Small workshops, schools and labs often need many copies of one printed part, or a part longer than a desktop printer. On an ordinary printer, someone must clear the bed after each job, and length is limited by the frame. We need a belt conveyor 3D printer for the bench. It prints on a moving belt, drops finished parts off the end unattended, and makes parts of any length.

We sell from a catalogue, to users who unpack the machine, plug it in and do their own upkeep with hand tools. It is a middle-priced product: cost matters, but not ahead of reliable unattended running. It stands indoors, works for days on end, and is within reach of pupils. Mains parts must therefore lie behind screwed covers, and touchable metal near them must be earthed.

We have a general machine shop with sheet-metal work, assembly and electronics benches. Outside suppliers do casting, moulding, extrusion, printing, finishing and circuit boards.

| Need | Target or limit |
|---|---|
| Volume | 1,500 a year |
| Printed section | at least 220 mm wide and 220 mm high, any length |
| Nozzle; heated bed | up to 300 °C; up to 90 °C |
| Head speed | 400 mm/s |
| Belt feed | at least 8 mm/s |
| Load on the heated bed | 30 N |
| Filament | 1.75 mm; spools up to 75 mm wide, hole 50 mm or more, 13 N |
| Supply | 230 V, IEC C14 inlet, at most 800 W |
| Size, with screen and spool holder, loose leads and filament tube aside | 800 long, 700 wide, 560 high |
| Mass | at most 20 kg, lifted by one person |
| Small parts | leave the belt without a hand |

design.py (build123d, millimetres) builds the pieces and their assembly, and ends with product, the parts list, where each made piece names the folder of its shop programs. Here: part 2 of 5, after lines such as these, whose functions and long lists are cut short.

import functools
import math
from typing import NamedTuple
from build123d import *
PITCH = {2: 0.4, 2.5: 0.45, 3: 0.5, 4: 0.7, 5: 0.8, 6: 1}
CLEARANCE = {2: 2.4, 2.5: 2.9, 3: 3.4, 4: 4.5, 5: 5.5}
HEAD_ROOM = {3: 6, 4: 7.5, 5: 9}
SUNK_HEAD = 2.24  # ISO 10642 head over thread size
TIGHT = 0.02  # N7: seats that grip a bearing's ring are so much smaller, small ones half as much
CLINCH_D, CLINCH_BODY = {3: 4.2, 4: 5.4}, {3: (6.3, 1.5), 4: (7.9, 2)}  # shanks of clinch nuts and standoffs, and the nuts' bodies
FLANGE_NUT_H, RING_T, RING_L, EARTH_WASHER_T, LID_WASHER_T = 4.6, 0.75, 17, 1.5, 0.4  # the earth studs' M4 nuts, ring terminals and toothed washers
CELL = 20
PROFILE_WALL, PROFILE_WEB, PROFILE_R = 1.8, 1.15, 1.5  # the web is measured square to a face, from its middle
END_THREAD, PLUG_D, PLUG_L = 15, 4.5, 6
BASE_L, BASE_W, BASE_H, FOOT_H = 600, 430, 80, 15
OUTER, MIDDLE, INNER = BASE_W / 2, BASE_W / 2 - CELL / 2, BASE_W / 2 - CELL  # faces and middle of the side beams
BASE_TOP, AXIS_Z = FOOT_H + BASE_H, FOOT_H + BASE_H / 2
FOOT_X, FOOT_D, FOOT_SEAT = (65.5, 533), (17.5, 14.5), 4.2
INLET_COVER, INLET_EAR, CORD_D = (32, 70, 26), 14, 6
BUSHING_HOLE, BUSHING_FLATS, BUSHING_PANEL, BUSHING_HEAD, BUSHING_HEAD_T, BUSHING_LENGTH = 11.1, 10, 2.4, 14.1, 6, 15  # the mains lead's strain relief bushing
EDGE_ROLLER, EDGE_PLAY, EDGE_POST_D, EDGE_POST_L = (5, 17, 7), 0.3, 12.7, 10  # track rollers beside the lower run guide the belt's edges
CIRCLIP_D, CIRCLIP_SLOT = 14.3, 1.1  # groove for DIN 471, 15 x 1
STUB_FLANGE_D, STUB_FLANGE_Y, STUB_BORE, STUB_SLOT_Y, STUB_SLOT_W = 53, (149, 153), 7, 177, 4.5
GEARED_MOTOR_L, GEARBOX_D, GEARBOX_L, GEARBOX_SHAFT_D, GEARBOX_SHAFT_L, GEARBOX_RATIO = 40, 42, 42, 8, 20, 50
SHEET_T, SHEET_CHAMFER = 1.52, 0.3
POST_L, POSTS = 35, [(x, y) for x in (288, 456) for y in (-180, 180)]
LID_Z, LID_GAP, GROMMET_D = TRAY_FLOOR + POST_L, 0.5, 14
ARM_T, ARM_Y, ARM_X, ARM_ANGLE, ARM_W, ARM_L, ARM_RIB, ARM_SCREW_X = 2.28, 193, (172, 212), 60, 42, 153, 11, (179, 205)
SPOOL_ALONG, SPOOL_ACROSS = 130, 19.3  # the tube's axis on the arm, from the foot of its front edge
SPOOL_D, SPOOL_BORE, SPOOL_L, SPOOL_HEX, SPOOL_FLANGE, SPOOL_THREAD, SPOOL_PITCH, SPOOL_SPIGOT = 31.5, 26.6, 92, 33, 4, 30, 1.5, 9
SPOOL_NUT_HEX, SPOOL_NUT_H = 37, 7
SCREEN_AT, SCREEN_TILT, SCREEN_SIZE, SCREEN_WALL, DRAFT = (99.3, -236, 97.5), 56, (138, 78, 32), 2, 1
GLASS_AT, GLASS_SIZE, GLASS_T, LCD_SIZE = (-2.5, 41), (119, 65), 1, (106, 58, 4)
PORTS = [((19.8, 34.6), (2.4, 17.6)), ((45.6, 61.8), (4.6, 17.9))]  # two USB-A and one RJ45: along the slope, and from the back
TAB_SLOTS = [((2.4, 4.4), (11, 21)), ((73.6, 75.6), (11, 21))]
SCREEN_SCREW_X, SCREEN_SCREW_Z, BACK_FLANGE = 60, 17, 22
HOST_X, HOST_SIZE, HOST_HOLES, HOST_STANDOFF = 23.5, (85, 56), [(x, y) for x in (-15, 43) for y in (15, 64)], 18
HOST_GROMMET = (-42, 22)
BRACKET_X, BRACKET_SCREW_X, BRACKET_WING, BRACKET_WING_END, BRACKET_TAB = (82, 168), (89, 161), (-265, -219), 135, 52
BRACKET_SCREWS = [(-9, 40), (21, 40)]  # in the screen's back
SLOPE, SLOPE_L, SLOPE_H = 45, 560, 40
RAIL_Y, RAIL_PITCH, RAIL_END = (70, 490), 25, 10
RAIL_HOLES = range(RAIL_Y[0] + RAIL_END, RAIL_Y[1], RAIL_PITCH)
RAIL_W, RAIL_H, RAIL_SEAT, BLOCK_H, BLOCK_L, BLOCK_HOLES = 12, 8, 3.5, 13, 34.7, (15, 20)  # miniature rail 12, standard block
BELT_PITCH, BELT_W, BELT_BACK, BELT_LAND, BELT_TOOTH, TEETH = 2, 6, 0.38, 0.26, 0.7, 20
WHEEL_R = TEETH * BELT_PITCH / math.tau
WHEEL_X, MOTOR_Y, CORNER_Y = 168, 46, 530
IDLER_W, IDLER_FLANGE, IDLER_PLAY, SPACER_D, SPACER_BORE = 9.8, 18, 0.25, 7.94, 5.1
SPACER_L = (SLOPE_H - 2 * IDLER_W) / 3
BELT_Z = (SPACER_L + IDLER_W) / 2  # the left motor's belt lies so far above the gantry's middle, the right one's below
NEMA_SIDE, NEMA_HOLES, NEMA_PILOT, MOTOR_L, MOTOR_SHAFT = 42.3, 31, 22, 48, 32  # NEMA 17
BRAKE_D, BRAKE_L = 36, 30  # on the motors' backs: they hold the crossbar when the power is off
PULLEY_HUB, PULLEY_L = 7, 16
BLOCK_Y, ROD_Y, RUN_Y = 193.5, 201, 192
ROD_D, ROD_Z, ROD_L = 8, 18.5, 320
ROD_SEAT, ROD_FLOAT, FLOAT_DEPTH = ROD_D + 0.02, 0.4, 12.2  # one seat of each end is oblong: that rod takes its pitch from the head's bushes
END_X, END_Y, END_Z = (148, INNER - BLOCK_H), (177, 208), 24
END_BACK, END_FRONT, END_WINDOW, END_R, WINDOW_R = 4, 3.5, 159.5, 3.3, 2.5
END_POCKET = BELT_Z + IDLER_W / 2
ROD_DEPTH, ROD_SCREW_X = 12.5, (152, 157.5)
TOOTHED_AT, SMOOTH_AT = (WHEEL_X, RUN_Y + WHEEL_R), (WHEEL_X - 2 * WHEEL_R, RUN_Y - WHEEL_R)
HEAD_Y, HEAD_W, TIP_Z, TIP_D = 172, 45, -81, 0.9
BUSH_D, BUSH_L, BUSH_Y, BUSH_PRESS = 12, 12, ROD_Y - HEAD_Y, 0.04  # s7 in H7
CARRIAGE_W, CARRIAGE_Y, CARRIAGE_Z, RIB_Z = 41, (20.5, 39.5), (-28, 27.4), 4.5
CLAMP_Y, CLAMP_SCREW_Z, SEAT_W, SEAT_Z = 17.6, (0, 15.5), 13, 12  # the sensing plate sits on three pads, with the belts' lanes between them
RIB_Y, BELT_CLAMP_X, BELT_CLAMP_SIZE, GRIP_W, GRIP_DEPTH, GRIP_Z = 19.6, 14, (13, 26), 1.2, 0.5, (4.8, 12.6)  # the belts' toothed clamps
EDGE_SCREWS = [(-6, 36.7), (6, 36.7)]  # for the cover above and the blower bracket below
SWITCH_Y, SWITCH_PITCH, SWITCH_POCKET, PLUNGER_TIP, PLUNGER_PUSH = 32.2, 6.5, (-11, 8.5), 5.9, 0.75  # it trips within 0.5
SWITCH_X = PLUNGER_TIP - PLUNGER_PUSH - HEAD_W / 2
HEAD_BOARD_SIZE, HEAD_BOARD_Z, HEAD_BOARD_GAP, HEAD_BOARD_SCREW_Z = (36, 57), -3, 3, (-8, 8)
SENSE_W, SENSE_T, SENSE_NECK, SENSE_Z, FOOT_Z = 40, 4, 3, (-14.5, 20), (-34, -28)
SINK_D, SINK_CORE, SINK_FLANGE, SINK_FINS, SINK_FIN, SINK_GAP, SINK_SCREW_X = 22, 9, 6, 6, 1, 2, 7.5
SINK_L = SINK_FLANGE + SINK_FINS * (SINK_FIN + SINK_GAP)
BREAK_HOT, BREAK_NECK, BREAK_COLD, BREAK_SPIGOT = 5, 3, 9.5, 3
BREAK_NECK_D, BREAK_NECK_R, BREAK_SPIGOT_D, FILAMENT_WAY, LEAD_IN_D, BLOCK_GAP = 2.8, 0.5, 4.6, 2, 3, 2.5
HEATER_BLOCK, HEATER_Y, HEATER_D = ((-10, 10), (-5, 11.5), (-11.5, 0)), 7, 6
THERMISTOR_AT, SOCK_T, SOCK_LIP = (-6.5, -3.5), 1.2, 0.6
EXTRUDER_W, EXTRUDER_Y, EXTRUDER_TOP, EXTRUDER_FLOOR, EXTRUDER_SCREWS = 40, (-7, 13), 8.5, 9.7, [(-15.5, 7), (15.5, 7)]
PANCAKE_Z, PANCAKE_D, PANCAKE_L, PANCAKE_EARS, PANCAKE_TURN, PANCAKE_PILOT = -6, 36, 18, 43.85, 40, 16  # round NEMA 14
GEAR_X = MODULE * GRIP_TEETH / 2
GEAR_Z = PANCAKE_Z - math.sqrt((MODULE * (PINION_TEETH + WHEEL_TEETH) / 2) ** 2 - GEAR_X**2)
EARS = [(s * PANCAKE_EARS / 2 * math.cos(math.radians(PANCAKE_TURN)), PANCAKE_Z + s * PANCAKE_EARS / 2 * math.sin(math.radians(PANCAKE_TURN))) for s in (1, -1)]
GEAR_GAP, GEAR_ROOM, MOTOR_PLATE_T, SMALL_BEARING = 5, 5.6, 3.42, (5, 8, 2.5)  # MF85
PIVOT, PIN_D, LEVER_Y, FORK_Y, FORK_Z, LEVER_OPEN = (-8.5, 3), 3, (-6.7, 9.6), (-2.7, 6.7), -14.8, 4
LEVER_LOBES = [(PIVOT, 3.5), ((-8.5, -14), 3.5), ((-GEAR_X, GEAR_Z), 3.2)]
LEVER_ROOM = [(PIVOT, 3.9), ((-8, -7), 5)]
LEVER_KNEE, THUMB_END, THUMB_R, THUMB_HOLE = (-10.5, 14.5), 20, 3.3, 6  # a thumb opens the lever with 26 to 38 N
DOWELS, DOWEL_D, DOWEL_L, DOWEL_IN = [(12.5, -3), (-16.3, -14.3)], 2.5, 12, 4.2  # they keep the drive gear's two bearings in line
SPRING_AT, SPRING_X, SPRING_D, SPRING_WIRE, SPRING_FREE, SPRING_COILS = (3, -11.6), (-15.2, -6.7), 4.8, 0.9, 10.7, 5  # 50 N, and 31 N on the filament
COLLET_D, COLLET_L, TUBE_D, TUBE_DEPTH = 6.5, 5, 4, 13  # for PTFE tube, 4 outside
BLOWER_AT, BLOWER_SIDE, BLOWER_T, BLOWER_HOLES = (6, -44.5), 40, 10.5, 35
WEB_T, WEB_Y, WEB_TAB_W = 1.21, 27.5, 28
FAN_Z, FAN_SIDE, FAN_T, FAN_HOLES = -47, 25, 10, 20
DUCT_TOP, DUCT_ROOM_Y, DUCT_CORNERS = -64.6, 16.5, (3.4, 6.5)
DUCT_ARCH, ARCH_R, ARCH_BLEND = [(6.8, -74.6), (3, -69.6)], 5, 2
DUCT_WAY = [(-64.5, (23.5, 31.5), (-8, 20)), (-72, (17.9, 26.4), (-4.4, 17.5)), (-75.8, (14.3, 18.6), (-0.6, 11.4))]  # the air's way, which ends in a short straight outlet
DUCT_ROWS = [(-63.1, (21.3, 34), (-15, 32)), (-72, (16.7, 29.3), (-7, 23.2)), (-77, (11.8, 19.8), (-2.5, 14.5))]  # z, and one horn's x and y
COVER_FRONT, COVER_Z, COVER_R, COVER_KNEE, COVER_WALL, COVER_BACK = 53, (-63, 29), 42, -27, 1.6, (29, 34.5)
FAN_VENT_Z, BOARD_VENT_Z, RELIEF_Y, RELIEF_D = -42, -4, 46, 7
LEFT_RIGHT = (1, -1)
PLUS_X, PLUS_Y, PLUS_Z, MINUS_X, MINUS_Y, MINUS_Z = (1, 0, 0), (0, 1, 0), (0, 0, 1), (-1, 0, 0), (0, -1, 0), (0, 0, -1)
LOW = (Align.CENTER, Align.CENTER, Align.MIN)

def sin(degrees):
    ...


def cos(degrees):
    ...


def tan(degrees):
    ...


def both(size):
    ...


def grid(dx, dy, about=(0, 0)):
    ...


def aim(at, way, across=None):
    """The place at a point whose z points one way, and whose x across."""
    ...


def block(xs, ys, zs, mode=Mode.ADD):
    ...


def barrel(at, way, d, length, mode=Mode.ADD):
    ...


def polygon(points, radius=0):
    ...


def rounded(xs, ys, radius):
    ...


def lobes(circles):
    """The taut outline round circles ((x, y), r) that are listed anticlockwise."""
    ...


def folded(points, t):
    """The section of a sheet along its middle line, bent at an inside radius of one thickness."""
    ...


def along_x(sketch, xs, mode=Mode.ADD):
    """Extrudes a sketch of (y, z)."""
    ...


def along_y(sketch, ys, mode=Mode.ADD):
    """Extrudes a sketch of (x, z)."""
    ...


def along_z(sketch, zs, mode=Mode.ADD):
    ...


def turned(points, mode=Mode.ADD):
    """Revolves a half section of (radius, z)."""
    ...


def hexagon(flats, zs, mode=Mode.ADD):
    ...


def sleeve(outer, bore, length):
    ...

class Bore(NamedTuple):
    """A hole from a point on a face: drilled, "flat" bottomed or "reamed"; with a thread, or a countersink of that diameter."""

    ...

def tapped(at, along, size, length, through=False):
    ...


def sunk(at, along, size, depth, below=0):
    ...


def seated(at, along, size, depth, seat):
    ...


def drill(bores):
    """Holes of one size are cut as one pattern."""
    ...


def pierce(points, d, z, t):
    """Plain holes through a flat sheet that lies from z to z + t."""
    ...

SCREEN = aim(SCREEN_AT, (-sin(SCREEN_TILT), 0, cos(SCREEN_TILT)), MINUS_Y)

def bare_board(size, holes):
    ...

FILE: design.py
HEAD_BOARD_HOLES = [(0, z - HEAD_BOARD_Z) for z in HEAD_BOARD_SCREW_Z]


def make_head_board():
    return bare_board(HEAD_BOARD_SIZE, HEAD_BOARD_HOLES)


# ================================================================ Crossbar
AXLE_THREAD = END_Z - END_POCKET
END_HOLES = [
    *[Bore((END_X[0], ROD_Y, z), PLUS_X, ROD_SEAT, ROD_DEPTH, "reamed", sink=ROD_SEAT + ROD_FLOAT + 0.6) for z in (-ROD_Z, ROD_Z)],
    *[bore for y, z in grid(*BLOCK_HOLES, (BLOCK_Y, 0)) for bore in seated((END_X[1] - END_BACK, y, z), PLUS_X, 3, END_BACK, 1)],
    *[tapped((x, END_Y[1], z), MINUS_Y, 3, END_Y[1] - ROD_Y - ROD_D / 2 + 0.5, through=True) for x in ROD_SCREW_X for z in (-ROD_Z, ROD_Z)],
    *[bore for at, s in ((TOOTHED_AT, -1), (SMOOTH_AT, 1)) for bore in (Bore((*at, s * END_Z), (0, 0, -s), SPACER_BORE, AXLE_THREAD, sink=SUNK_HEAD * 5),
                                                                     tapped((*at, -s * END_Z), (0, 0, s), 5, AXLE_THREAD, through=True))]]


def end_outline():
    with BuildSketch() as outline:
        add(rounded(END_Y, both(2 * END_Z), 0))
        chamfer(outline.vertices(), 1)
    return outline.sketch


def end_pocket():
    return rounded((END_Y[0] - 10, END_Y[1] - END_FRONT), both(2 * END_POCKET), END_R)


def end_window():
    return rounded((END_WINDOW, END_X[1] - END_BACK), both(2 * END_POCKET), WINDOW_R)


def floating_seat():
    with BuildSketch() as seat:
        with Locations((ROD_Y, ROD_Z)):
            SlotCenterToCenter(ROD_FLOAT, ROD_SEAT, rotation=90)
    return seat.sketch


END_WINDOW_Y = (END_Y[1] - END_FRONT - END_R, END_Y[1])


@functools.cache
def make_crossbar_end():
    """Drawn as the left one; the right one is the same piece turned over."""
    with BuildPart() as end:
        along_x(end_outline(), END_X)
        along_x(end_pocket(), (END_X[0], END_X[1] - END_BACK), Mode.SUBTRACT)
        along_y(end_window(), END_WINDOW_Y, Mode.SUBTRACT)
        drill(END_HOLES)
        along_x(floating_seat(), (END_X[0], END_X[0] + FLOAT_DEPTH), Mode.SUBTRACT)
    return end.part


LONG_SPACER_L = 2 * END_POCKET - IDLER_W - IDLER_PLAY


@functools.cache
def make_idler_spacer():
    return sleeve(SPACER_D, SPACER_BORE, SPACER_L)


@functools.cache
def make_long_spacer():
    return sleeve(SPACER_D, SPACER_BORE, LONG_SPACER_L)


# ================================================================ Head
CARRIAGE_HOLES = [
    *[Bore((-CARRIAGE_W / 2, BUSH_Y, z), PLUS_X, BUSH_D, CARRIAGE_W, "reamed", sink=BUSH_D + 0.6) for z in (-ROD_Z, ROD_Z)],
    *[tapped((0, CLAMP_Y, z), PLUS_Y, 3, 9) for z in CLAMP_SCREW_Z],
    *[tapped((x, RIB_Y, 0), PLUS_Y, 3, 7.5) for x in both(2 * BELT_CLAMP_X)],
    *[tapped((0, CARRIAGE_Y[1], z), MINUS_Y, 3, 6.5) for z in HEAD_BOARD_SCREW_Z],
    *[tapped((SWITCH_X, SWITCH_Y, z), MINUS_Y, 2, 5) for z in both(SWITCH_PITCH)],
    *[tapped((x, y, z), way, 2.5, 5.5) for x, y in EDGE_SCREWS for z, way in zip(CARRIAGE_Z, (PLUS_Z, MINUS_Z))]]
FIRST_TOOTH = 4  # each belt ends so many pitches from the head's middle
GRIP_X = range(FIRST_TOOTH * BELT_PITCH + 1, int(CARRIAGE_W / 2), BELT_PITCH)


def switch_pocket():
    return rounded((-CARRIAGE_W, SWITCH_POCKET[0]), both(2 * SWITCH_POCKET[1]), 2.5)


def make_head_carriage():
    """The grooves in its back take the teeth of all four belt ends, under two clamps on its rib. The pads between the clamps carry the sensing plate."""
    with BuildPart() as carriage:
        block(both(CARRIAGE_W), CARRIAGE_Y, CARRIAGE_Z)
        block(both(CARRIAGE_W), (RIB_Y, CARRIAGE_Y[0]), both(2 * RIB_Z))
        for zs in ((SENSE_Z[0], -SEAT_Z), both(2 * RIB_Z), (SEAT_Z, SENSE_Z[1])):
            block(both(SEAT_W), (CLAMP_Y, CARRIAGE_Y[0]), zs)
        with BuildSketch(Plane.XZ.offset(-CARRIAGE_Y[0])):
            with Locations(*[(s * x, z) for s in LEFT_RIGHT for x in GRIP_X for z in both(sum(GRIP_Z))]):
                SlotOverall(GRIP_Z[1] - GRIP_Z[0], GRIP_W, rotation=90)
        extrude(amount=-GRIP_DEPTH, mode=Mode.SUBTRACT)
        along_y(switch_pocket(), (SWITCH_Y, CARRIAGE_Y[1]), Mode.SUBTRACT)
        drill(CARRIAGE_HOLES)
    return carriage.part


@functools.cache
def make_belt_clamp():
    with BuildPart() as clamp:
        along_z(rounded(*map(both, BELT_CLAMP_SIZE), 1), (0, SHEET_T))
        pierce([(0, 0)], CLEARANCE[3], 0, SHEET_T)
    return clamp.part


NECK_Y = CLAMP_Y - SENSE_NECK
SENSE_SECTION = [(CLAMP_Y, SENSE_Z[1]), (CLAMP_Y - SENSE_T, SENSE_Z[1]), (CLAMP_Y - SENSE_T, SENSE_Z[0]), (NECK_Y, SENSE_Z[0] - 2), (NECK_Y, FOOT_Z[1]),
                 (EXTRUDER_Y[0], FOOT_Z[1]), (EXTRUDER_Y[0], FOOT_Z[0]), (CLAMP_Y, FOOT_Z[0])]
SENSE_R, FOOT_T = 0.8, FOOT_Z[1] - FOOT_Z[0]
SENSE_HOLES = [*[sunk((0, CLAMP_Y - SENSE_T, z), PLUS_Y, 3, SENSE_T) for z in CLAMP_SCREW_Z],
               *[sunk((x, 0, FOOT_Z[1]), MINUS_Z, 3, FOOT_T) for x in both(2 * SINK_SCREW_X)],
               *[Bore((x, y, FOOT_Z[0]), PLUS_Z, CLEARANCE[3], FOOT_T) for x, y in EXTRUDER_SCREWS],
               *[Bore((x, CLAMP_Y - SENSE_T, 0), PLUS_Y, HEAD_ROOM[3] + 0.5, SENSE_T) for x in both(2 * BELT_CLAMP_X)],
               Bore((0, 0, FOOT_Z[1]), MINUS_Z, FILAMENT_WAY, FOOT_T, sink=LEAD_IN_D)]


def make_sensing_plate():
    """Its foot carries extruder and hot end, and its neck bends under the strain gauge when the nozzle touches."""
    with BuildPart() as plate:
        along_x(polygon(SENSE_SECTION, SENSE_R), both(SENSE_W))
        drill(SENSE_HOLES)
    return plate.part


SINK_GROOVES = [SINK_FIN + k * (SINK_FIN + SINK_GAP) for k in range(SINK_FINS)]
BREAK_L, BREAK_CHAMFER = BREAK_HOT + BREAK_NECK + BREAK_COLD + BREAK_SPIGOT, 0.6
BREAK_SEAT = BREAK_L - BREAK_HOT - BLOCK_GAP
SINK_BORES = [tapped((0, 0, 0), PLUS_Z, 6, BREAK_SEAT - 2 * PITCH[6]), Bore((0, 0, SINK_L), MINUS_Z, FILAMENT_WAY, SINK_L - BREAK_SEAT, sink=LEAD_IN_D)]
SINK_HOLES = [tapped((x, 0, SINK_L), MINUS_Z, 3, SINK_FLANGE, through=True) for x in both(2 * SINK_SCREW_X)]


def make_heat_sink():
    with BuildPart() as sink:
        Cylinder(SINK_D / 2, SINK_L, align=LOW)
        for z in SINK_GROOVES:
            turned([(SINK_CORE / 2, z), (SINK_D, z), (SINK_D, z + SINK_GAP), (SINK_CORE / 2, z + SINK_GAP)], Mode.SUBTRACT)
        drill(SINK_BORES + SINK_HOLES)
    return sink.part


HEATER_H = -HEATER_BLOCK[2][0]
HEATER_HOLES = [Bore((HEATER_BLOCK[0][1], HEATER_Y, -HEATER_H / 2), MINUS_X, HEATER_D, 2 * HEATER_BLOCK[0][1], "reamed"),
                tapped((0, 0, 0), MINUS_Z, 6, HEATER_H, through=True),
                tapped((6, HEATER_Y, 0), MINUS_Z, 3, (HEATER_H - HEATER_D) / 2 + 0.5, through=True),
                tapped((THERMISTOR_AT[0], HEATER_BLOCK[1][0], THERMISTOR_AT[1]), PLUS_Y, 3, 4)]


def make_heater_block():
    with BuildPart() as heater:
        block(*HEATER_BLOCK)
        drill(HEATER_HOLES)
    return heater.part


EXTRUDER_HOLES = [Bore((GEAR_X, EXTRUDER_FLOOR, GEAR_Z), PLUS_Y, SMALL_BEARING[1] - TIGHT / 2, EXTRUDER_Y[1] - EXTRUDER_FLOOR, "reamed"),
                  Bore((PIVOT[0], EXTRUDER_FLOOR, PIVOT[1]), PLUS_Y, PIN_D - 0.02, EXTRUDER_Y[1] - EXTRUDER_FLOOR, "reamed"),
                  *[tapped((x, EXTRUDER_Y[0], z), PLUS_Y, 3, 7) for x, z in EARS],
                  *[tapped((x, y, FOOT_Z[1]), PLUS_Z, 3, 7) for x, y in EXTRUDER_SCREWS],
                  Bore((0, 0, FOOT_Z[1]), PLUS_Z, FILAMENT_WAY, GEAR_Z - FOOT_Z[1]),
                  Bore((0, 0, EXTRUDER_TOP), MINUS_Z, COLLET_D, COLLET_L + 0.5, "reamed"), Bore((0, 0, EXTRUDER_TOP), MINUS_Z, TUBE_D + 0.1, TUBE_DEPTH),
                  Bore((0, 0, EXTRUDER_TOP - TUBE_DEPTH), MINUS_Z, FILAMENT_WAY, EXTRUDER_TOP - TUBE_DEPTH - GEAR_Z),
                  tapped((-EXTRUDER_W / 2, *SPRING_AT), PLUS_X, 6, 8.5, through=True)]
DOWEL_SEATS = [Bore((x, EXTRUDER_Y[0], z), PLUS_Y, DOWEL_D - 0.02, DOWEL_IN, "reamed") for x, z in DOWELS]


def extruder_outline():
    half, ear_top = EXTRUDER_W / 2, EARS[0][1] + 3.5
    with BuildSketch() as outline:
        Polygon((-half, FOOT_Z[1]), (half, FOOT_Z[1]), (half, ear_top), (EARS[0][0] - 3.5, ear_top), (5, EXTRUDER_TOP), (-half, EXTRUDER_TOP), align=None)
        fillet(outline.vertices().filter_by(lambda v: v.Y > 0 and v.X != 5), 3)
        fillet(outline.vertices().filter_by(lambda v: abs(v.X - 5) < 0.01), 5.2)
    return outline.sketch


def extruder_pocket():
    """Room for both gears and for the lever, whose flanks stop on its walls, shut and open, far from the pivot."""
    with BuildSketch() as pocket:
        for angle in (0, -LEVER_OPEN):
            with Locations(Pos(*PIVOT) * Rot(0, 0, angle) * Pos(-PIVOT[0], -PIVOT[1])):
                add(lobes(LEVER_LOBES))
                add(lobes([LEVER_ROOM[0], (LEVER_KNEE, LEVER_ROOM[0][1])]))
                with Locations((-GEAR_X, GEAR_Z)):
                    Circle(GEAR_ROOM)
        with Locations((GEAR_X, GEAR_Z)):
            Circle(GEAR_ROOM)
        add(lobes(LEVER_ROOM))
    return pocket.sketch


def make_extruder_body():
    with BuildPart() as body:
        along_y(extruder_outline(), EXTRUDER_Y)
        along_y(extruder_pocket(), (EXTRUDER_Y[0], EXTRUDER_FLOOR), Mode.SUBTRACT)
        drill(EXTRUDER_HOLES + DOWEL_SEATS)
        for depth, wide, narrow in ((COLLET_L + 0.5, COLLET_D - 0.2, TUBE_D), (TUBE_DEPTH, TUBE_D, FILAMENT_WAY - 0.1)):  # the drills' points lead tube and filament in
            with Locations(aim((0, 0, EXTRUDER_TOP - depth), MINUS_Z)):
                Cone(wide / 2, narrow / 2, 0.3 * (wide - narrow), align=LOW, mode=Mode.SUBTRACT)
    return body.part


LEVER_L, LEVER_R = LEVER_Y[1] - LEVER_Y[0], LEVER_LOBES[0][1]
LEVER_BACK, THUMB_Z = PIVOT[0] - LEVER_R, (LEVER_KNEE[1], LEVER_KNEE[1] + LEVER_R)
TUBE_WAY = Bore((0, 0, THUMB_Z[1]), MINUS_Z, THUMB_HOLE, LEVER_R, sink=THUMB_HOLE + 1)
LEVER_HOLES = [Bore((PIVOT[0], LEVER_Y[0], PIVOT[1]), PLUS_Y, PIN_D + 0.03, LEVER_L, "reamed"), Bore((-GEAR_X, LEVER_Y[0], GEAR_Z), PLUS_Y, PIN_D - 0.02, LEVER_L, "reamed"),
               Bore((LEVER_BACK, *SPRING_AT), PLUS_X, SPRING_D + 0.4, SPRING_X[1] - LEVER_BACK, "flat")]


def lever_outline():
    """A bell crank: its neck rises out of the body, and its thumb tab lies over the body's top."""
    with BuildSketch() as outline:
        add(lobes(LEVER_LOBES))
        add(lobes([LEVER_LOBES[0], (LEVER_KNEE, LEVER_R)]))
        add(rounded((LEVER_KNEE[0], THUMB_END), THUMB_Z, 0))
        fillet(outline.vertices().filter_by(lambda v: v.X > 0), 1)
        fillet(outline.vertices().filter_by(lambda v: LEVER_KNEE[0] < v.X < 0 and abs(v.Y - THUMB_Z[0]) < 0.01), THUMB_R)
    return outline.sketch


def make_extruder_lever():
    with BuildPart() as lever:
        along_y(lever_outline(), LEVER_Y)
        block((-CELL, 0), FORK_Y, (GEAR_Z - CELL, FORK_Z), Mode.SUBTRACT)
        drill([*LEVER_HOLES, TUBE_WAY])
    return lever.part


MOTOR_PLATE_HOLES = [Bore((GEAR_X, GEAR_Z, MOTOR_PLATE_T), MINUS_Z, SMALL_BEARING[1] - TIGHT / 2, MOTOR_PLATE_T, "reamed"),
                     Bore((0, PANCAKE_Z, MOTOR_PLATE_T), MINUS_Z, PANCAKE_PILOT + 0.03, MOTOR_PLATE_T, "reamed"),
                     *[Bore((x, y, MOTOR_PLATE_T), MINUS_Z, CLEARANCE[3], MOTOR_PLATE_T) for x, y in EARS],
                     Bore((*PIVOT, MOTOR_PLATE_T), MINUS_Z, PIN_D + 0.1, MOTOR_PLATE_T),
                     *[Bore((x, y, MOTOR_PLATE_T), MINUS_Z, DOWEL_D + 0.02, MOTOR_PLATE_T, "reamed") for x, y in DOWELS]]


def make_motor_plate():
    """Carries the motor, the drive gear's second bearing and the far end of the lever's pivot pin."""
    with BuildPart() as plate:
        along_z(lobes([(EARS[0], 3.9), ((-3, PANCAKE_Z + 1), 13), (DOWELS[1], 3.6), (EARS[1], 3.9), ((GEAR_X + 1, GEAR_Z), 7.4)]), (0, MOTOR_PLATE_T))
        drill(MOTOR_PLATE_HOLES)
    return plate.part


def make_lever_spring():
    return sleeve(SPRING_D, SPRING_D - 2 * SPRING_WIRE, SPRING_X[1] - SPRING_X[0])


BLOWER_SCREWS = grid(BLOWER_HOLES, BLOWER_HOLES, BLOWER_AT)
BLOWER_TOP_SCREW, BLOWER_LOW_SCREWS = BLOWER_SCREWS[1], BLOWER_SCREWS[::2]
FAN_SCREWS = [(s * FAN_HOLES / 2, FAN_Z + s * FAN_HOLES / 2) for s in LEFT_RIGHT]

BLOWER_BRACKET_HOLES = [*[Bore((s * HEAD_W / 2, y, z), (-s, 0, 0), CLEARANCE[2], WEB_T) for y, z in (BLOWER_TOP_SCREW, *BLOWER_LOW_SCREWS) for s in LEFT_RIGHT],
                        *[Bore((x, WEB_Y + WEB_T, z), MINUS_Y, CLEARANCE[2.5], WEB_T) for x, z in FAN_SCREWS]]


def make_blower_bracket():
    t, half = WEB_T, (HEAD_W - WEB_T) / 2
    back, low, high = BLOWER_AT[0] - BLOWER_SIDE / 2, BLOWER_AT[1] - BLOWER_SIDE / 2, BLOWER_AT[1] + BLOWER_SIDE / 2
    web, tab = WEB_Y + t / 2, CARRIAGE_Z[0] - t / 2
    with BuildPart() as bracket:
        along_z(folded([(-half, back), (-half, web), (half, web), (half, back)], t), (low, high))
        block(both(2 * HEAD_W), (WEB_Y - t - 0.5, WEB_Y + t), (CARRIAGE_Z[0] - 3 * t, high), Mode.SUBTRACT)
        along_x(folded([(web, CARRIAGE_Z[0] - 6 * t), (web, tab), (CARRIAGE_Y[1] + 1, tab)], t), both(WEB_TAB_W))
        barrel((0, WEB_Y, FAN_Z), PLUS_Y, FAN_SIDE - 2, t, Mode.SUBTRACT)
        pierce(EDGE_SCREWS, CLEARANCE[2.5], CARRIAGE_Z[0] - t, t)
        drill(BLOWER_BRACKET_HOLES)
    return bracket.part


def make_duct():
    """Two hollow horns from the blowers' outlets to the nozzle, joined by an arch under the cover. It keeps 3.5 from the heater's sock."""
    def section(z, xs, ys, back, front):
        with BuildSketch(Plane.XY.offset(z)) as outline:
            add(rounded(xs, ys, 0))
            for y, radius in zip(ys, (back, front)):
                fillet(outline.vertices().filter_by(lambda v: abs(v.Y - y) < 0.01), radius)
        return outline.sketch

    lug, (_, middle, foot) = HEAD_W / 2 - WEB_T, DUCT_ROWS
    room = [(lug - 5, 0), (lug - 5, DUCT_TOP - 2), (middle[1][0] - 1, middle[0]), (foot[1][0] - 0.6, foot[0] - 1)]
    flank = [room[-1], *DUCT_ARCH]
    with BuildSketch() as arch:
        add(polygon(flank + [(-x, z) for x, z in flank[::-1]]))
        fillet(arch.vertices().filter_by(lambda v: v.Y > foot[0]), ARCH_R)
    with BuildPart() as duct:
        loft([section(z, (-xs[1], xs[1]), ys, *DUCT_CORNERS) for z, xs, ys in DUCT_ROWS])
        block(both(2 * HEAD_W), (-CELL, COVER_BACK[0]), (DUCT_TOP, 0), Mode.SUBTRACT)
        along_y(polygon(room + [(-x, z) for x, z in room[::-1]], 1), (-CELL, DUCT_ROOM_Y), Mode.SUBTRACT)
        along_y(arch.sketch, (DUCT_ROOM_Y - 1, COVER_FRONT), Mode.SUBTRACT)
        fillet(duct.edges(Select.LAST).filter_by(lambda e: e.bounding_box().min.Y > DUCT_ROOM_Y + 0.5), ARCH_BLEND)
        for s in LEFT_RIGHT:
            way = [section(z, sorted(s * x for x in xs), ys, 1.5, 2) for z, xs, ys in DUCT_WAY]
            loft(way, mode=Mode.SUBTRACT)
            extrude(way[-1], 2, dir=(-s, 0, -1), mode=Mode.SUBTRACT)
            for y, z in BLOWER_LOW_SCREWS:
                block((s * (lug - 4.8), s * lug), (y - 2.3, y + 2.3), (DUCT_TOP - 0.5, z + 2.5))
                barrel((s * lug, y, z), (-s, 0, 0), 1.7, 4.8, Mode.SUBTRACT)
    return duct.part


def cover_body(inset):
    """The cover's outside, or with an inset the room in it. It draws along Y."""
    front, r, back = COVER_FRONT - inset, COVER_R - inset, COVER_BACK[0] - bool(inset)
    centre, lean = COVER_FRONT - COVER_R, tan(0.5)
    top = lambda y: COVER_Z[1] - inset - (y - CARRIAGE_Y[1]) * lean
    half = lambda y: HEAD_W / 2 - inset - (y - COVER_BACK[0]) * lean
    chin = (back, COVER_KNEE - math.sqrt(r**2 - (back - centre) ** 2))
    with BuildSketch() as side:
        with BuildLine():
            Polyline(chin, (back, top(back)), (front, top(front)), (front, COVER_KNEE))
            RadiusArc((front, COVER_KNEE), chin, r)
        make_face()
    with BuildPart() as body:
        along_x(side.sketch, both(HEAD_W + 2))
        along_z(polygon([(-half(back), back), (half(back), back), (half(front + 1), front + 1), (-half(front + 1), front + 1)]), both(200), Mode.INTERSECT)
        fillet(body.edges().filter_by(lambda e: e.center().Y > back + 0.1), 2.2 - inset)
    return body.part


COVER_PARTING = [(COVER_BACK[0], COVER_Z[0] - 20), (COVER_BACK[0], -26.5), (COVER_BACK[1], -24.5), (COVER_BACK[1], 23), (COVER_BACK[1] - 2, 25), (COVER_BACK[1] - 2, COVER_Z[1] + 20)]
COVER_CHIN = [(0, COVER_Z[0] - 1), (40, COVER_Z[0] + 0.2), (40, -90), (0, -90)]  # cut off above the duct, with draft
COVER_HOLES = [Bore((x, y, COVER_Z[1] + 0.1), MINUS_Z, d, COVER_WALL + 0.3) for (x, y), d in (((0, RELIEF_Y), RELIEF_D), *[(screw, CLEARANCE[2.5]) for screw in EDGE_SCREWS])]


def cover_vents():
    """A whirl of six petals before the hot end's fan, and a round grille before the board."""
    with BuildSketch() as petal:
        with BuildLine():
            ThreePointArc((3.2, 0.9), (3.3, 0.2), (3.9, -0.1))
            ThreePointArc((3.9, -0.1), (8.8, 0.3), (12.6, 3.6))
            ThreePointArc((12.6, 3.6), (11.8, 7.2), (8.2, 6.6))
            ThreePointArc((8.2, 6.6), (6.2, 3.4), (3.2, 0.9))
        make_face()
    with BuildSketch() as vents:
        with Locations((0, FAN_VENT_Z)):
            with PolarLocations(0, 6):
                add(petal.sketch)
        with Locations(*[(x, BOARD_VENT_Z + z) for x, z in ((-2, 10.5), (-2.5, -10.5))]):
            SlotOverall(8, 1.5)
        with Locations((-1.5, BOARD_VENT_Z + 7), (-5.5, BOARD_VENT_Z - 7)):
            SlotOverall(11, 1.5)
        with Locations(*[(-8, BOARD_VENT_Z + z) for z in (3.5, 0, -3.5)]):
            SlotOverall(9, 1.5)
        SlotArc(CenterArc((5.5, BOARD_VENT_Z - 1), 6, -130, 190), 1.8)
        SlotArc(CenterArc((4.5, BOARD_VENT_Z - 1), 2.6, 60, 130), 1.4)
    return vents.sketch


def cover_notches():
    """In the rim, for the bushes and the home switch. The switch's notch leans 3.6 degrees, so that the mould can part along it."""
    with BuildPart() as notches:
        for z in (-ROD_Z, ROD_Z):
            barrel((-HEAD_W, BUSH_Y, z), PLUS_X, BUSH_D + 1.4, 2 * HEAD_W)
        along_x(polygon([(SWITCH_Y, -7.4), (SWITCH_Y + 6.4, -7), (SWITCH_Y + 6.4, 7), (SWITCH_Y, 7.4)]), (-HEAD_W, -CARRIAGE_W / 2 + 1))
    return notches.part


def cover_moulding():
    with BuildPart() as cover:
        add(cover_body(0))
        add(cover_body(COVER_WALL), mode=Mode.SUBTRACT)
        along_x(polygon([(0, COVER_PARTING[0][1]), *COVER_PARTING, (0, COVER_PARTING[-1][1])]), both(2 * HEAD_W), Mode.SUBTRACT)
        along_x(polygon(COVER_CHIN), both(2 * HEAD_W), Mode.SUBTRACT)
        add(cover_notches(), mode=Mode.SUBTRACT)
        along_y(cover_vents(), (COVER_BACK[1], COVER_FRONT), Mode.SUBTRACT)
    return cover.part


def make_head_cover():
    with BuildPart() as cover:
        add(cover_moulding())
        drill(COVER_HOLES)
    return cover.part


# ================================================================ Spool holder and screen
ARM = aim((ARM_X[0], ARM_Y, BASE_TOP + 2 * ARM_T), PLUS_Y, (-cos(ARM_ANGLE), 0, sin(ARM_ANGLE)))  # x up the arm's front edge, y to its rear, z outward
SPOOL = ARM * Pos(SPOOL_ALONG, SPOOL_ACROSS, ARM_T)


def make_spool_arm():
    t, knee = ARM_T, BASE_TOP + 2 * ARM_T
    corner = lambda along, across: ((ARM * Pos(along, across)).position.X, (ARM * Pos(along, across)).position.Z)
    start = (ARM_W - 2 * t) * tan(ARM_ANGLE) - (ARM_X[1] - ARM_X[0]) / cos(ARM_ANGLE)  # where the rear edge leaves the foot's width
    rib_start = start + 4 * t
    with BuildPart() as arm:
        along_x(folded([(OUTER, BASE_TOP + t / 2), (ARM_Y + t / 2, BASE_TOP + t / 2), (ARM_Y + t / 2, knee + 1)], t), ARM_X)
        split(bisect_by=Plane.XY.offset(knee), keep=Keep.BOTTOM)
        fillet(arm.edges().filter_by(Axis.Z).group_by(Axis.Y)[-1], 3)
        along_y(polygon([(ARM_X[0], knee), (ARM_X[1], knee), corner(start, ARM_W - 2 * t), corner(ARM_L, ARM_W - 2 * t), corner(ARM_L, 0)]), (ARM_Y, ARM_Y + t))
        extrude(ARM * (Plane.YZ.offset(rib_start) * folded([(ARM_W / 2, t / 2), (ARM_W - t / 2, t / 2), (ARM_W - t / 2, ARM_RIB)], t)), ARM_L - rib_start, dir=Plane(ARM).x_dir)
        barrel(SPOOL.position, MINUS_Y, SPOOL_THREAD + 0.3, t, Mode.SUBTRACT)
        pierce([(x, MIDDLE) for x in ARM_SCREW_X], CLEARANCE[4], BASE_TOP, t)
    return arm.part


def spool_core():
    """The tube's bore, with its draft, as (radius, z)."""
    return [(SPOOL_BORE / 2 - (SPOOL_L + SPOOL_SPIGOT) * tan(0.5), -SPOOL_SPIGOT), (SPOOL_BORE / 2, SPOOL_L)]


def spool_moulding(spigot):
    r, corner = SPOOL_D / 2, SPOOL_HEX * 0.6
    lean = (corner - r) * tan(3)
    with BuildPart() as tube:
        turned([spool_core()[0], *spigot, (corner, 0), (corner, SPOOL_FLANGE - lean), (r, SPOOL_FLANGE),
                (r, SPOOL_L - SPOOL_FLANGE), (corner, SPOOL_L - SPOOL_FLANGE + lean), (corner, SPOOL_L), spool_core()[1]])
        hexagon(SPOOL_HEX, (-SPOOL_SPIGOT, SPOOL_L), Mode.INTERSECT)
    return tube.part


SPOOL_RELIEF_D, SPOOL_RELIEF = SPOOL_THREAD - 2, 2.5
SPOOL_END = [(SPOOL_THREAD / 2 - 1, -SPOOL_SPIGOT), (SPOOL_THREAD / 2, 1 - SPOOL_SPIGOT), (SPOOL_THREAD / 2, -SPOOL_RELIEF)]


def make_spool_tube():
    return spool_moulding([*SPOOL_END, (SPOOL_RELIEF_D / 2, -SPOOL_RELIEF), (SPOOL_RELIEF_D / 2, 0)])


def spool_nut_body():
    with BuildPart() as nut:
        with BuildSketch():
            RegularPolygon(SPOOL_NUT_HEX / 2, 6, major_radius=False)
        extrude(amount=SPOOL_NUT_H, taper=DRAFT)
        turned([(0, 0), (SPOOL_NUT_HEX, 0), (SPOOL_NUT_HEX / 2 - 1, SPOOL_NUT_H), (0, SPOOL_NUT_H)], Mode.INTERSECT)
    return nut.part


def spool_nut_pockets():
    """Its corners are cored out from the bearing face"""
    with BuildPart() as pockets:
        with PolarLocations(SPOOL_NUT_HEX / 2 - 0.6, 6):
            Cone(1.5, 1.2, SPOOL_NUT_H - 2.2, align=LOW)
    return pockets.part


def make_spool_nut():
    with BuildPart() as nut:
        add(spool_nut_body())
        add(spool_nut_pockets(), mode=Mode.SUBTRACT)
        Hole(SPOOL_THREAD / 2)
    return nut.part


def screen_body(inset):
    """The case's outside, or with an inset the room in it. It draws along Z."""
    w, h, depth = SCREEN_SIZE
    with BuildPart() as body:
        extrude(rounded(both(w - 2 * inset), (inset, h - inset), 1.2 if inset else 2), depth - (inset and inset + GLASS_T / 2), dir=PLUS_Z, taper=DRAFT)
        fillet(body.faces().sort_by(Axis.Z)[-1].edges(), 0.6 if inset else 0.8)
        if not inset:
            along_z(rounded(*[[at + v for v in both(size + 0.4)] for at, size in zip(GLASS_AT, GLASS_SIZE)], 0.8), (depth - GLASS_T, depth), Mode.SUBTRACT)
    return body.part


def wall_screws(inset):
    """Through the case's lower and upper wall, square to their draft."""
    y = SCREEN_SCREW_Z * tan(DRAFT) + inset
    return [((x, at, SCREEN_SCREW_Z - inset * tan(DRAFT)), (0, s * cos(DRAFT), -sin(DRAFT))) for x in both(2 * SCREEN_SCREW_X) for at, s in ((y, 1), (SCREEN_SIZE[1] - y, -1))]


SCREEN_CASE_HOLES = [Bore(at, way, CLEARANCE[3], SCREEN_WALL + 0.1) for at, way in wall_screws(0)]
SCREEN_NUT_HOLES = [Bore(at, way, CLINCH_D[3], SHEET_T + 0.1) for at, way in wall_screws(SCREEN_WALL - 0.05)]


def screen_ports():
    with BuildPart() as ports:
        for ys, zs in PORTS + TAB_SLOTS:
            along_x(rounded(ys, zs, 0.5), (SCREEN_SIZE[0] / 2 - 2 * SCREEN_WALL, SCREEN_SIZE[0]))
    return ports.part


def case_moulding():
    with BuildPart() as case:
        add(screen_body(0))
        add(screen_body(SCREEN_WALL), mode=Mode.SUBTRACT)
        along_z(rounded(*[[at + v for v in both(size + 1)] for at, size in zip(GLASS_AT, LCD_SIZE)], 1), (SCREEN_SIZE[2] - 2 * SCREEN_WALL, SCREEN_SIZE[2]), Mode.SUBTRACT)
        add(screen_ports(), mode=Mode.SUBTRACT)
    return case.part


def make_screen_case():
    with BuildPart() as case:
        add(case_moulding())
        drill(SCREEN_CASE_HOLES)
    return case.part


def make_screen_back():
    t, (w, h, _) = SHEET_T, SCREEN_SIZE
    inside = lambda z: SCREEN_WALL + t / 2 + z * tan(DRAFT)
    with BuildPart() as back:
        along_x(folded([(inside(BACK_FLANGE), BACK_FLANGE), (inside(t / 2), t / 2), (h - inside(t / 2), t / 2), (h - inside(BACK_FLANGE), BACK_FLANGE)], t), both(w - 2 * SCREEN_WALL - 3))
        with BuildSketch():
            with Locations((-40, 53)):
                with GridLocations(6, 0, 6, 1):
                    SlotOverall(26, 2.5, rotation=90)  # vents
        extrude(amount=t, mode=Mode.SUBTRACT)
        pierce(HOST_HOLES + BRACKET_SCREWS, CLINCH_D[3], 0, t)
        pierce([HOST_GROMMET], GROMMET_D, 0, t)
        drill(SCREEN_NUT_HOLES)
    return back.part


def make_screen_bracket():
    t, floor = ARM_T, BASE_TOP + ARM_T / 2
    tip = (SCREEN * Pos(0, BRACKET_TAB, -t / 2)).position
    toe = tip.X - (tip.Z - floor) / tan(SCREEN_TILT)
    relief = toe + 1.5 * t / tan(SCREEN_TILT / 2) + t
    with BuildPart() as bracket:
        along_y(folded([(tip.X, tip.Z), (toe, floor), (BRACKET_WING_END, floor)], t), BRACKET_WING)
        along_z(rounded(BRACKET_X, (-OUTER, -INNER), 3), (BASE_TOP, BASE_TOP + t))
        block((relief, BRACKET_WING_END), (BRACKET_WING[1], -OUTER), (BASE_TOP, BASE_TOP + t))
        pierce([(x, -MIDDLE) for x in BRACKET_SCREW_X], CLEARANCE[4], BASE_TOP, t)
        drill([Bore((SCREEN * Pos(x, y, 0)).position, -Plane(SCREEN).z_dir, CLEARANCE[3], t) for x, y in BRACKET_SCREWS])
    return bracket.part


# ================================================================ Standard parts
KEY = {2: 1.5, 2.5: 2, 3: 2.5, 4: 3, 5: 4, 6: 5}  # hexagon keys of cap screws; the other kinds take smaller ones
SMALL_KEY = {2.5: 1.5, 3: 2, 4: 2.5, 5: 3, 6: 3}


def shank(size, length):
    tip = 0.12 * size
    return [(size / 2, tip - length), (size / 2 - tip, -length), (0, -length)]


def socket_screw(outline, key, depth):
    top = outline[0][1]
    with BuildPart() as screw:
        turned(outline)
        hexagon(key, (top - depth, top), Mode.SUBTRACT)
    return screw.part


@functools.cache
def cap_screw(size, length):
    r = {2: 3.8, 2.5: 4.5, 3: 5.5, 4: 7, 5: 8.5}[size] / 2
    return socket_screw([(0, size), (r - 0.08 * size, size), (r, 0.9 * size), (r, 0), (size / 2, 0), *shank(size, length)], KEY[size], 0.55 * size)


@functools.cache
def button_screw(size, length):
    r, h = {2.5: 4.7}.get(size, 1.9 * size) / 2, 0.55 * size
    with BuildPart() as screw:
        with BuildSketch(Plane.XZ):
            with BuildLine():
                Polyline((0.4 * size, h), (0, h), *shank(size, length)[::-1], (size / 2, 0), (r, 0), (r, 0.15 * h))
                RadiusArc((0.4 * size, h), (r, 0.15 * h), 1.05 * size)
            make_face()
        revolve(axis=Axis.Z)
        hexagon(SMALL_KEY[size], (0.3 * h, h), Mode.SUBTRACT)
    return screw.part


@functools.cache
def sunk_screw(size, length):
    r = SUNK_HEAD * size / 2
    return socket_screw([(0, 0), (r, 0), (size / 2, size / 2 - r), *shank(size, length)], SMALL_KEY[size], 0.44 * size)


@functools.cache
def set_screw(size, length):
    return socket_screw([(0, 0), (size / 2, 0), *shank(size, length)], size / 2, 0.39 * length)


@functools.cache
def tapping_screw(size, length):
    with BuildPart() as screw:
        turned([(0, 1.83), (1.4, 1.83), (2.1, 1.06), (2.1, 0), (size / 2, 0), (size / 2, 0.8 * size - length), (0.2, -length), (0, -length)])
        with Locations((0, 0, 1.83)):
            Box(2, 0.5, 1.9, mode=Mode.SUBTRACT)
            Box(0.5, 2, 1.9, mode=Mode.SUBTRACT)
    return screw.part


@functools.cache
def nut(size, flats, height, insert=0):
    with BuildPart() as part:
        hexagon(flats, (0, height))
        turned([(0, 0), (flats / 2, 0), (0.6 * flats, 0.06 * flats), (0.6 * flats, height - 0.06 * flats), (flats / 2, height), (0, height)], Mode.INTERSECT)
        if insert:
            turned([(0, height), (0.47 * flats, height), (0.4 * flats, height + insert), (0, height + insert)])
        Hole(size / 2)
    return part.part


@functools.cache
def slot_nut(size):
    """A hammer nut, turned tight; the slot runs along x."""
    def plan(length):
        with BuildSketch() as outline:
            Rectangle(5.8, length)
            fillet([v for v in outline.vertices() if v.X * v.Y > 0], 2.6)
        return outline.sketch

    with BuildPart() as part:
        along_x(polygon([(-5, 0), (-5, -2.1), (-4, -3.1), (4, -3.1), (5, -2.1), (5, 0)]), both(5.8))
        along_z(plan(10), (-3.1, 0), Mode.INTERSECT)
        along_z(plan(5.8), (0, 1.3))
        Hole(size / 2)
    return part.part


@functools.cache
def ring(*section):
    with BuildPart() as part:
        turned(section)
    return part.part


def tube(outer, bore, length, edge=0):
    r, R = bore / 2, outer / 2
    if edge:
        return ring((r, 0), (R - edge, 0), (R, edge), (R, length - edge), (R - edge, length), (r, length))
    return ring((r, 0), (R, 0), (R, length), (r, length))


def pin(d, length, edge):
    return tube(d, 0, length, edge)


def clinch_nut(size):
    (d, h), shank_r = CLINCH_BODY[size], CLINCH_D[size] / 2
    return ring((size / 2, -0.9), (shank_r, -0.9), (shank_r, 0), (d / 2, 0), (d / 2, h), (size / 2, h))


@functools.cache
def flange_nut():
    """The teeth under its flange are left out"""
    with BuildPart() as part:
        hexagon(7, (0, FLANGE_NUT_H))
        turned([(0, 0), (5, 0), (5, 0.8), (3.5, 1.5), (0, 1.5)])
        Hole(2)
    return part.part


@functools.cache
def ring_terminal():
    """Its wire leaves along x."""
    with BuildPart() as part:
        Cylinder(4, RING_T, align=LOW)
        block((0, 8), both(2.8), (0, RING_T))
        barrel((7, 0, 1.65), PLUS_X, 4.3, RING_L - 7)
        pierce([(0, 0)], 4.3, 0, RING_T)
    return part.part


LINK_PLUG_L = 25


def link_plug(pairs):
    """Plug and socket as mated, along x, with the latch on one side. No two have the same number of poles."""
    height = 3 * pairs + 0.9
    with BuildPart() as part:
        block((-LINK_PLUG_L / 2, 4), both(6.9), both(height))
        block((4, LINK_PLUG_L / 2), both(8.3), both(height))
        along_z(polygon([(-2, -3.45), (-1, -5.6), (11, -6.6), (11, -5.6), (7, -5), (7, -3.45)]), both(3.4))
    return part.part


def small_bearing():
    """Both rings as one"""
    bore, outer, width = SMALL_BEARING
    return ring((bore / 2, -0.6), (4.6, -0.6), (4.6, 0), (outer / 2, 0), (outer / 2, width - 0.6), (bore / 2, width - 0.6))


def track_roller():
    _, outer, width = EDGE_ROLLER
    return ring((4.6, 0), (outer / 2 - 0.3, 0), (outer / 2, 0.3), (outer / 2, width - 0.3), (outer / 2 - 0.3, width), (4.6, width), (4.6, width - 0.55), (4.03, width - 0.55), (4.03, 0.55), (4.6, 0.55))


def track_roller_ring():
    """Its inner ring, without the two rows of balls"""
    bore, _, width = EDGE_ROLLER
    return ring((bore / 2, 0), (4.4, 0), (4.4, 0.5), (4, 0.5), (4, width - 0.5), (4.4, width - 0.5), (4.4, width), (bore / 2, width))


def grommet():
    r, t = GROMMET_D / 2, SHEET_T
    return ring((5, 1.6), (5.4, 2), (7.9, 2), (8.5, 1.4), (8.5, 0), (r, 0), (r, -t), (8.5, -t), (8.5, -t - 1.4), (7.9, -t - 2), (5.4, -t - 2), (5, -t - 1.6))


def cord_grip():
    tail, corner = BUSHING_LENGTH - BUSHING_HEAD_T, CORD_D / 2 - 0.01
    with BuildPart() as bushing:
        Cylinder(BUSHING_HOLE / 2 - 0.1, BUSHING_PANEL + 0.1, align=(Align.CENTER, Align.CENTER, Align.MAX))
        with Locations((0, 0, -tail)):
            Cone(BUSHING_HOLE / 2 - 0.9, BUSHING_HOLE / 2 + 0.5, tail - BUSHING_PANEL - 0.1, align=(Align.CENTER, Align.CENTER, Align.MIN))  # snaps behind the panel
        Box(2 * BUSHING_HOLE, BUSHING_FLATS - 0.2, 2 * BUSHING_LENGTH, mode=Mode.INTERSECT)
        with BuildSketch():
            Circle(BUSHING_HEAD / 2)
            Rectangle(BUSHING_HEAD, BUSHING_FLATS + 2.4, mode=Mode.INTERSECT)
        extrude(amount=BUSHING_HEAD_T)
        fillet(bushing.faces().sort_by(Axis.Z)[-1].edges(), 0.8)
        with BuildSketch(Plane.XY.offset(-tail)):
            RectangleRounded(CORD_D, CORD_D, corner)
        extrude(amount=BUSHING_LENGTH, mode=Mode.SUBTRACT)
        for y, z in ((0.5, -tail), (-0.5, -0.35 * tail), (0.5, 0.4 * BUSHING_HEAD_T)):
            with BuildSketch(Plane.XY.offset(z)):
                with Locations((0, y)):
                    RectangleRounded(CORD_D, CORD_D, corner)
            extrude(amount=0.4 * tail, mode=Mode.SUBTRACT)  # what stays between are the ridges that bend and grip the cord
        with Locations((0, 0, -tail)):
            Box(2 * BUSHING_HOLE, 0.3, tail, align=(Align.CENTER, Align.CENTER, Align.MIN), mode=Mode.SUBTRACT)  # split between the halves
        with Locations((0, 0, 0)):
            Box(BUSHING_HEAD, 0.3, BUSHING_HEAD_T, align=(Align.MAX, Align.CENTER, Align.MIN), mode=Mode.SUBTRACT)  # the other side of the head is the hinge
    return bushing.part


def rubber_foot():
    return ring((2.15, 0), (FOOT_D[0] / 2, 0), (FOOT_D[1] / 2, 0.6 - FOOT_H), (FOOT_D[1] / 2 - 0.6, -FOOT_H), (4.5, -FOOT_H), (4.5, -FOOT_SEAT), (2.15, -FOOT_SEAT))


@functools.cache
def circlip():
    r = CIRCLIP_D / 2
    with BuildPart() as clip:
        with BuildSketch():
            with Locations((0, 0.44)):
                Circle(r + 1.76)
            add(polygon([(-5, -4), (-5, -r - 4), (5, -r - 4), (5, -4)]))
            Circle(r + 3.6, mode=Mode.INTERSECT)
            Circle(r, mode=Mode.SUBTRACT)
            Rectangle(3.3, 2 * r, align=(Align.CENTER, Align.MAX), mode=Mode.SUBTRACT)
            with Locations((-3.35, -8.4), (3.35, -8.4)):
                Circle(0.85, mode=Mode.SUBTRACT)
        extrude(amount=1)
    return clip.part


@functools.cache
def lid_post():
    with BuildPart() as post:
        hexagon(5.5, (0, POST_L))
        barrel((0, 0, 0), MINUS_Z, 3, 6)
        barrel((0, 0, POST_L), MINUS_Z, 3, 6, Mode.SUBTRACT)
    return post.part


@functools.cache
def end_plug():
    with BuildPart() as plug:
        along_x(rounded(both(CELL), both(SLOPE_H), PROFILE_R), (0, 2.5))
        chamfer(plug.faces().sort_by(Axis.X)[-1].edges(), 0.5)
        for z in both(CELL):
            barrel((0, 0, z), MINUS_X, PLUG_D + 0.08, PLUG_L)
    return plug.part


@functools.cache
def tie_saddle():
    with BuildPart() as saddle:
        along_z(rounded(both(12), both(11), 1), (0, 7))
        block(both(4), both(12), (4.7, 6), Mode.SUBTRACT)
        drill(seated((0, 0, 7), MINUS_Z, 3, 7, 4))
    return saddle.part


# ================================================================ Bought units: guides and drives
RAIL_L, RAIL_MIDDLE = RAIL_Y[1] - RAIL_Y[0], sum(RAIL_Y) / 2


def rail_section(play):
    w = RAIL_W / 2 + play
    flank = [(w, -play), (w, 3.6), (w - 1, 4.6), (w - 1, 5.4), (w, 6.4), (w, 7.6 + play), (w - 0.4, RAIL_H + play)]
    return polygon(flank + [(-y, z) for y, z in flank[::-1]])


@functools.cache
def rail():
    with BuildPart() as part:
        along_x(rail_section(0), both(RAIL_L))
        drill([bore for y in RAIL_HOLES for bore in seated((y - RAIL_MIDDLE, 0, RAIL_H), MINUS_Z, 3, RAIL_H, RAIL_H - RAIL_SEAT)])
    return part.part


BLOCK_THREADS = [Bore((x, y, BLOCK_H), MINUS_Z, 3, 3.5) for x, y in grid(*BLOCK_HOLES)]
WIPER_T = 2.4


@functools.cache
def rail_block():
    with BuildPart() as part:
        block(both(21.7), both(27), (3, BLOCK_H))
        block(both(BLOCK_L - 2 * WIPER_T), both(26.2), (3, BLOCK_H - 0.5))
        along_x(rail_section(0.06), both(BLOCK_L), Mode.SUBTRACT)
        drill(BLOCK_THREADS)
    return part.part


@functools.cache
def rail_wipers():
    with BuildPart() as part:
        for s in LEFT_RIGHT:
            along_x(rounded(both(26.2), (3, BLOCK_H - 0.5), 1), (s * (BLOCK_L / 2 - WIPER_T), s * BLOCK_L / 2))
        along_x(rail_section(0.15), both(BLOCK_L), Mode.SUBTRACT)
    return part.part


def motor_body(zs):
    """A NEMA 17 stack between its two end caps."""
    def octagon(corner):
        a, b = NEMA_SIDE / 2, NEMA_SIDE / 2 - corner
        return polygon([(a, -b), (a, b), (b, a), (-b, a), (-a, b), (-a, -b), (-b, -a), (b, -a)])

    along_z(octagon(6), zs)
    along_z(octagon(4.5), (zs[0], zs[0] + 9))
    along_z(octagon(4.5), (zs[1] - 8, zs[1]))


MOTOR_THREADS = [Bore((x, y, 0), MINUS_Z, 3, 4.5) for x, y in grid(NEMA_HOLES, NEMA_HOLES)]
MOTOR_PLUG = (0, -NEMA_SIDE / 2 - 6, 5 - MOTOR_L)


@functools.cache
def gantry_motor():
    with BuildPart() as motor:
        motor_body((-MOTOR_L, 0))
        barrel((0, 0, -MOTOR_L), MINUS_Z, BRAKE_D, BRAKE_L)  # the brake, without its insides
        Cylinder(NEMA_PILOT / 2, 2, align=LOW)
        barrel((0, 0, 2), MINUS_Z, 5.06, MOTOR_L - 4, Mode.SUBTRACT)
        barrel((0, 0, -10), MINUS_Z, 26, MOTOR_L - 21, Mode.SUBTRACT)
        drill(MOTOR_THREADS + [Bore((x, y, -MOTOR_L), PLUS_Z, 5.6, 1.2) for x, y in grid(NEMA_HOLES, NEMA_HOLES)])
    return motor.part


@functools.cache
def gantry_rotor():
    with BuildPart() as rotor:
        turned([(0, 6.2 - MOTOR_L), (2.5, 6.2 - MOTOR_L), (2.5, 11.2 - MOTOR_L), (12.8, 11.2 - MOTOR_L), (12.8, -10.2), (2.5, -10.2), (2.5, MOTOR_SHAFT - 0.3), (2.2, MOTOR_SHAFT), (0, MOTOR_SHAFT)])
        block((2, 3), both(5), (3.5, MOTOR_SHAFT), Mode.SUBTRACT)
    return rotor.part


@functools.cache
def motor_plug():
    with BuildPart() as plug:
        block(both(16), (MOTOR_PLUG[1], -NEMA_SIDE / 2), [MOTOR_PLUG[2] + z for z in both(6)])
    return plug.part


def toothed_rim(zs):
    """Twenty GT2 grooves, the first toward +x."""
    r = WHEEL_R - BELT_LAND
    with BuildSketch() as rim:
        Circle(r)
        with PolarLocations(r, TEETH):
            add(polygon([(0.3, 0.72), (-0.75, 0.48), (-0.75, -0.48), (0.3, -0.72)]), mode=Mode.SUBTRACT)
    along_z(rim.sketch, zs)


PULLEY_THREADS = [Bore((2.4 * x, 2.4 * y, PULLEY_HUB / 2), (x, y, 0), 3, 5.6) for x, y in ((1, 0), (0, 1))]
PULLEY_BELT = (PULLEY_HUB + PULLEY_L) / 2


@functools.cache
def pulley():
    with BuildPart() as part:
        barrel((0, 0, 0), PLUS_Z, 16, PULLEY_HUB + 1)
        toothed_rim((PULLEY_HUB + 1, PULLEY_L - 1))
        barrel((0, 0, PULLEY_L), MINUS_Z, 16, 1)
        Hole(2.5)
        drill([bore._replace(at=(0, 0, PULLEY_HUB / 2), depth=8) for bore in PULLEY_THREADS])
    return part.part


@functools.cache
def idler_wheel(toothed):
    with BuildPart() as wheel:
        if toothed:
            toothed_rim(both(7))
        else:
            Cylinder(WHEEL_R - BELT_BACK, 7)
        for s in LEFT_RIGHT:
            barrel((0, 0, s * 3.5), (0, 0, s), IDLER_FLANGE, 0.8)
        Hole(3.53)
    return wheel.part


def idler_hub():
    """The inner rings of its two ball bearings, with their shims."""
    return ring((2.5, -IDLER_W / 2), (3.9, -IDLER_W / 2), (3.9, -4.35), (3.5, -4.35), (3.5, 4.35), (3.9, 4.35), (3.9, IDLER_W / 2), (2.5, IDLER_W / 2))


# The left motor's belt, from the head round to the head: a straight run, then a turn (+ where its teeth lie on the wheel).
BELT_LEGS = [(SMOOTH_AT[0], -90), (SMOOTH_AT[1] - MOTOR_Y, 180), (CORNER_Y - MOTOR_Y, 90), (2 * WHEEL_X, 90), (CORNER_Y - TOOTHED_AT[1], 90), (WHEEL_X, 0)]
DEGREES_A_MM = 360 / (TEETH * BELT_PITCH)
BELT_WRAPS = [sum(run + abs(turn) / DEGREES_A_MM for run, turn in BELT_LEGS[:k]) + BELT_LEGS[k][0] for k in range(len(BELT_LEGS))]  # where each wheel is met
BELT_TEETH = round(BELT_WRAPS[-1] / BELT_PITCH)
TAUT_PITCH = BELT_WRAPS[-1] / BELT_TEETH


def on_belt(along, toward_teeth=0):
    x, y, heading = 0, RUN_Y, 0
    for run, turn in BELT_LEGS:
        step = min(along, run)
        angle = math.copysign(min((along - step) * DEGREES_A_MM, abs(turn)), turn)
        chord = 2 * WHEEL_R * sin(abs(angle) / 2)
        x, y = x + step * cos(heading) + chord * cos(heading + angle / 2), y + step * sin(heading) + chord * sin(heading + angle / 2)
        along, heading = along - step - abs(angle) / DEGREES_A_MM, heading + angle
    return x - toward_teeth * sin(heading), y + toward_teeth * cos(heading)


def groove_angle(wheel, centre):
    """Where the first tooth lies that the belt puts into this wheel."""
    x, y = on_belt((math.ceil(BELT_WRAPS[wheel] / TAUT_PITCH) + 0.5) * TAUT_PITCH)
    return math.degrees(math.atan2(y - centre[1], x - centre[0]))


@functools.cache
def belt_runs(*stretches):
    """Stretches of the belt, each from one tooth up to another."""
    tooth = [(-0.6, BELT_LAND), (-0.35, BELT_LAND + BELT_TOOTH), (0.35, BELT_LAND + BELT_TOOTH), (0.6, BELT_LAND)]
    with BuildPart() as belt:
        for first, last in stretches:
            start, end = first * TAUT_PITCH, last * TAUT_PITCH
            teeth = [on_belt((k + 0.5) * TAUT_PITCH + along, out) for k in range(first, last) for along, out in tooth]
            wraps = [(at, at + abs(turn) / DEGREES_A_MM) for at, (_, turn) in zip(BELT_WRAPS, BELT_LEGS) if start < at < end]
            back = [on_belt(at, -BELT_BACK) for at in (start, *[at for wrap in wraps for at in wrap], end)]
            edges = Wire.make_polygon([back[0], on_belt(start, BELT_LAND), *teeth, on_belt(end, BELT_LAND), back[-1]], close=False).edges()
            edges += [Edge.make_line(a, b) for a, b in zip(back[::2], back[1::2])]
            edges += [Edge.make_three_point_arc(*[on_belt(at, -BELT_BACK) for at in (a, (a + b) / 2, b)]) for a, b in wraps]
            add(Solid.extrude(Face(Wire(edges)), (0, 0, BELT_W)).moved(Pos(0, 0, BELT_Z - BELT_W / 2)), clean=False)
    return belt.part


LEAVES_BAR, REJOINS_BAR = math.ceil(BELT_WRAPS[0] / TAUT_PITCH) + TEETH // 4, math.floor(BELT_WRAPS[4] / TAUT_PITCH)
GEARBOX_Y = [STUB_FLANGE_Y[0] - GEARED_MOTOR_L - GEARBOX_L, STUB_FLANGE_Y[0] - GEARED_MOTOR_L]

GEARED_THREADS = [Bore((x, y, STUB_FLANGE_Y[0]), MINUS_Z, 3, 5) for x, y in grid(NEMA_HOLES, NEMA_HOLES)]
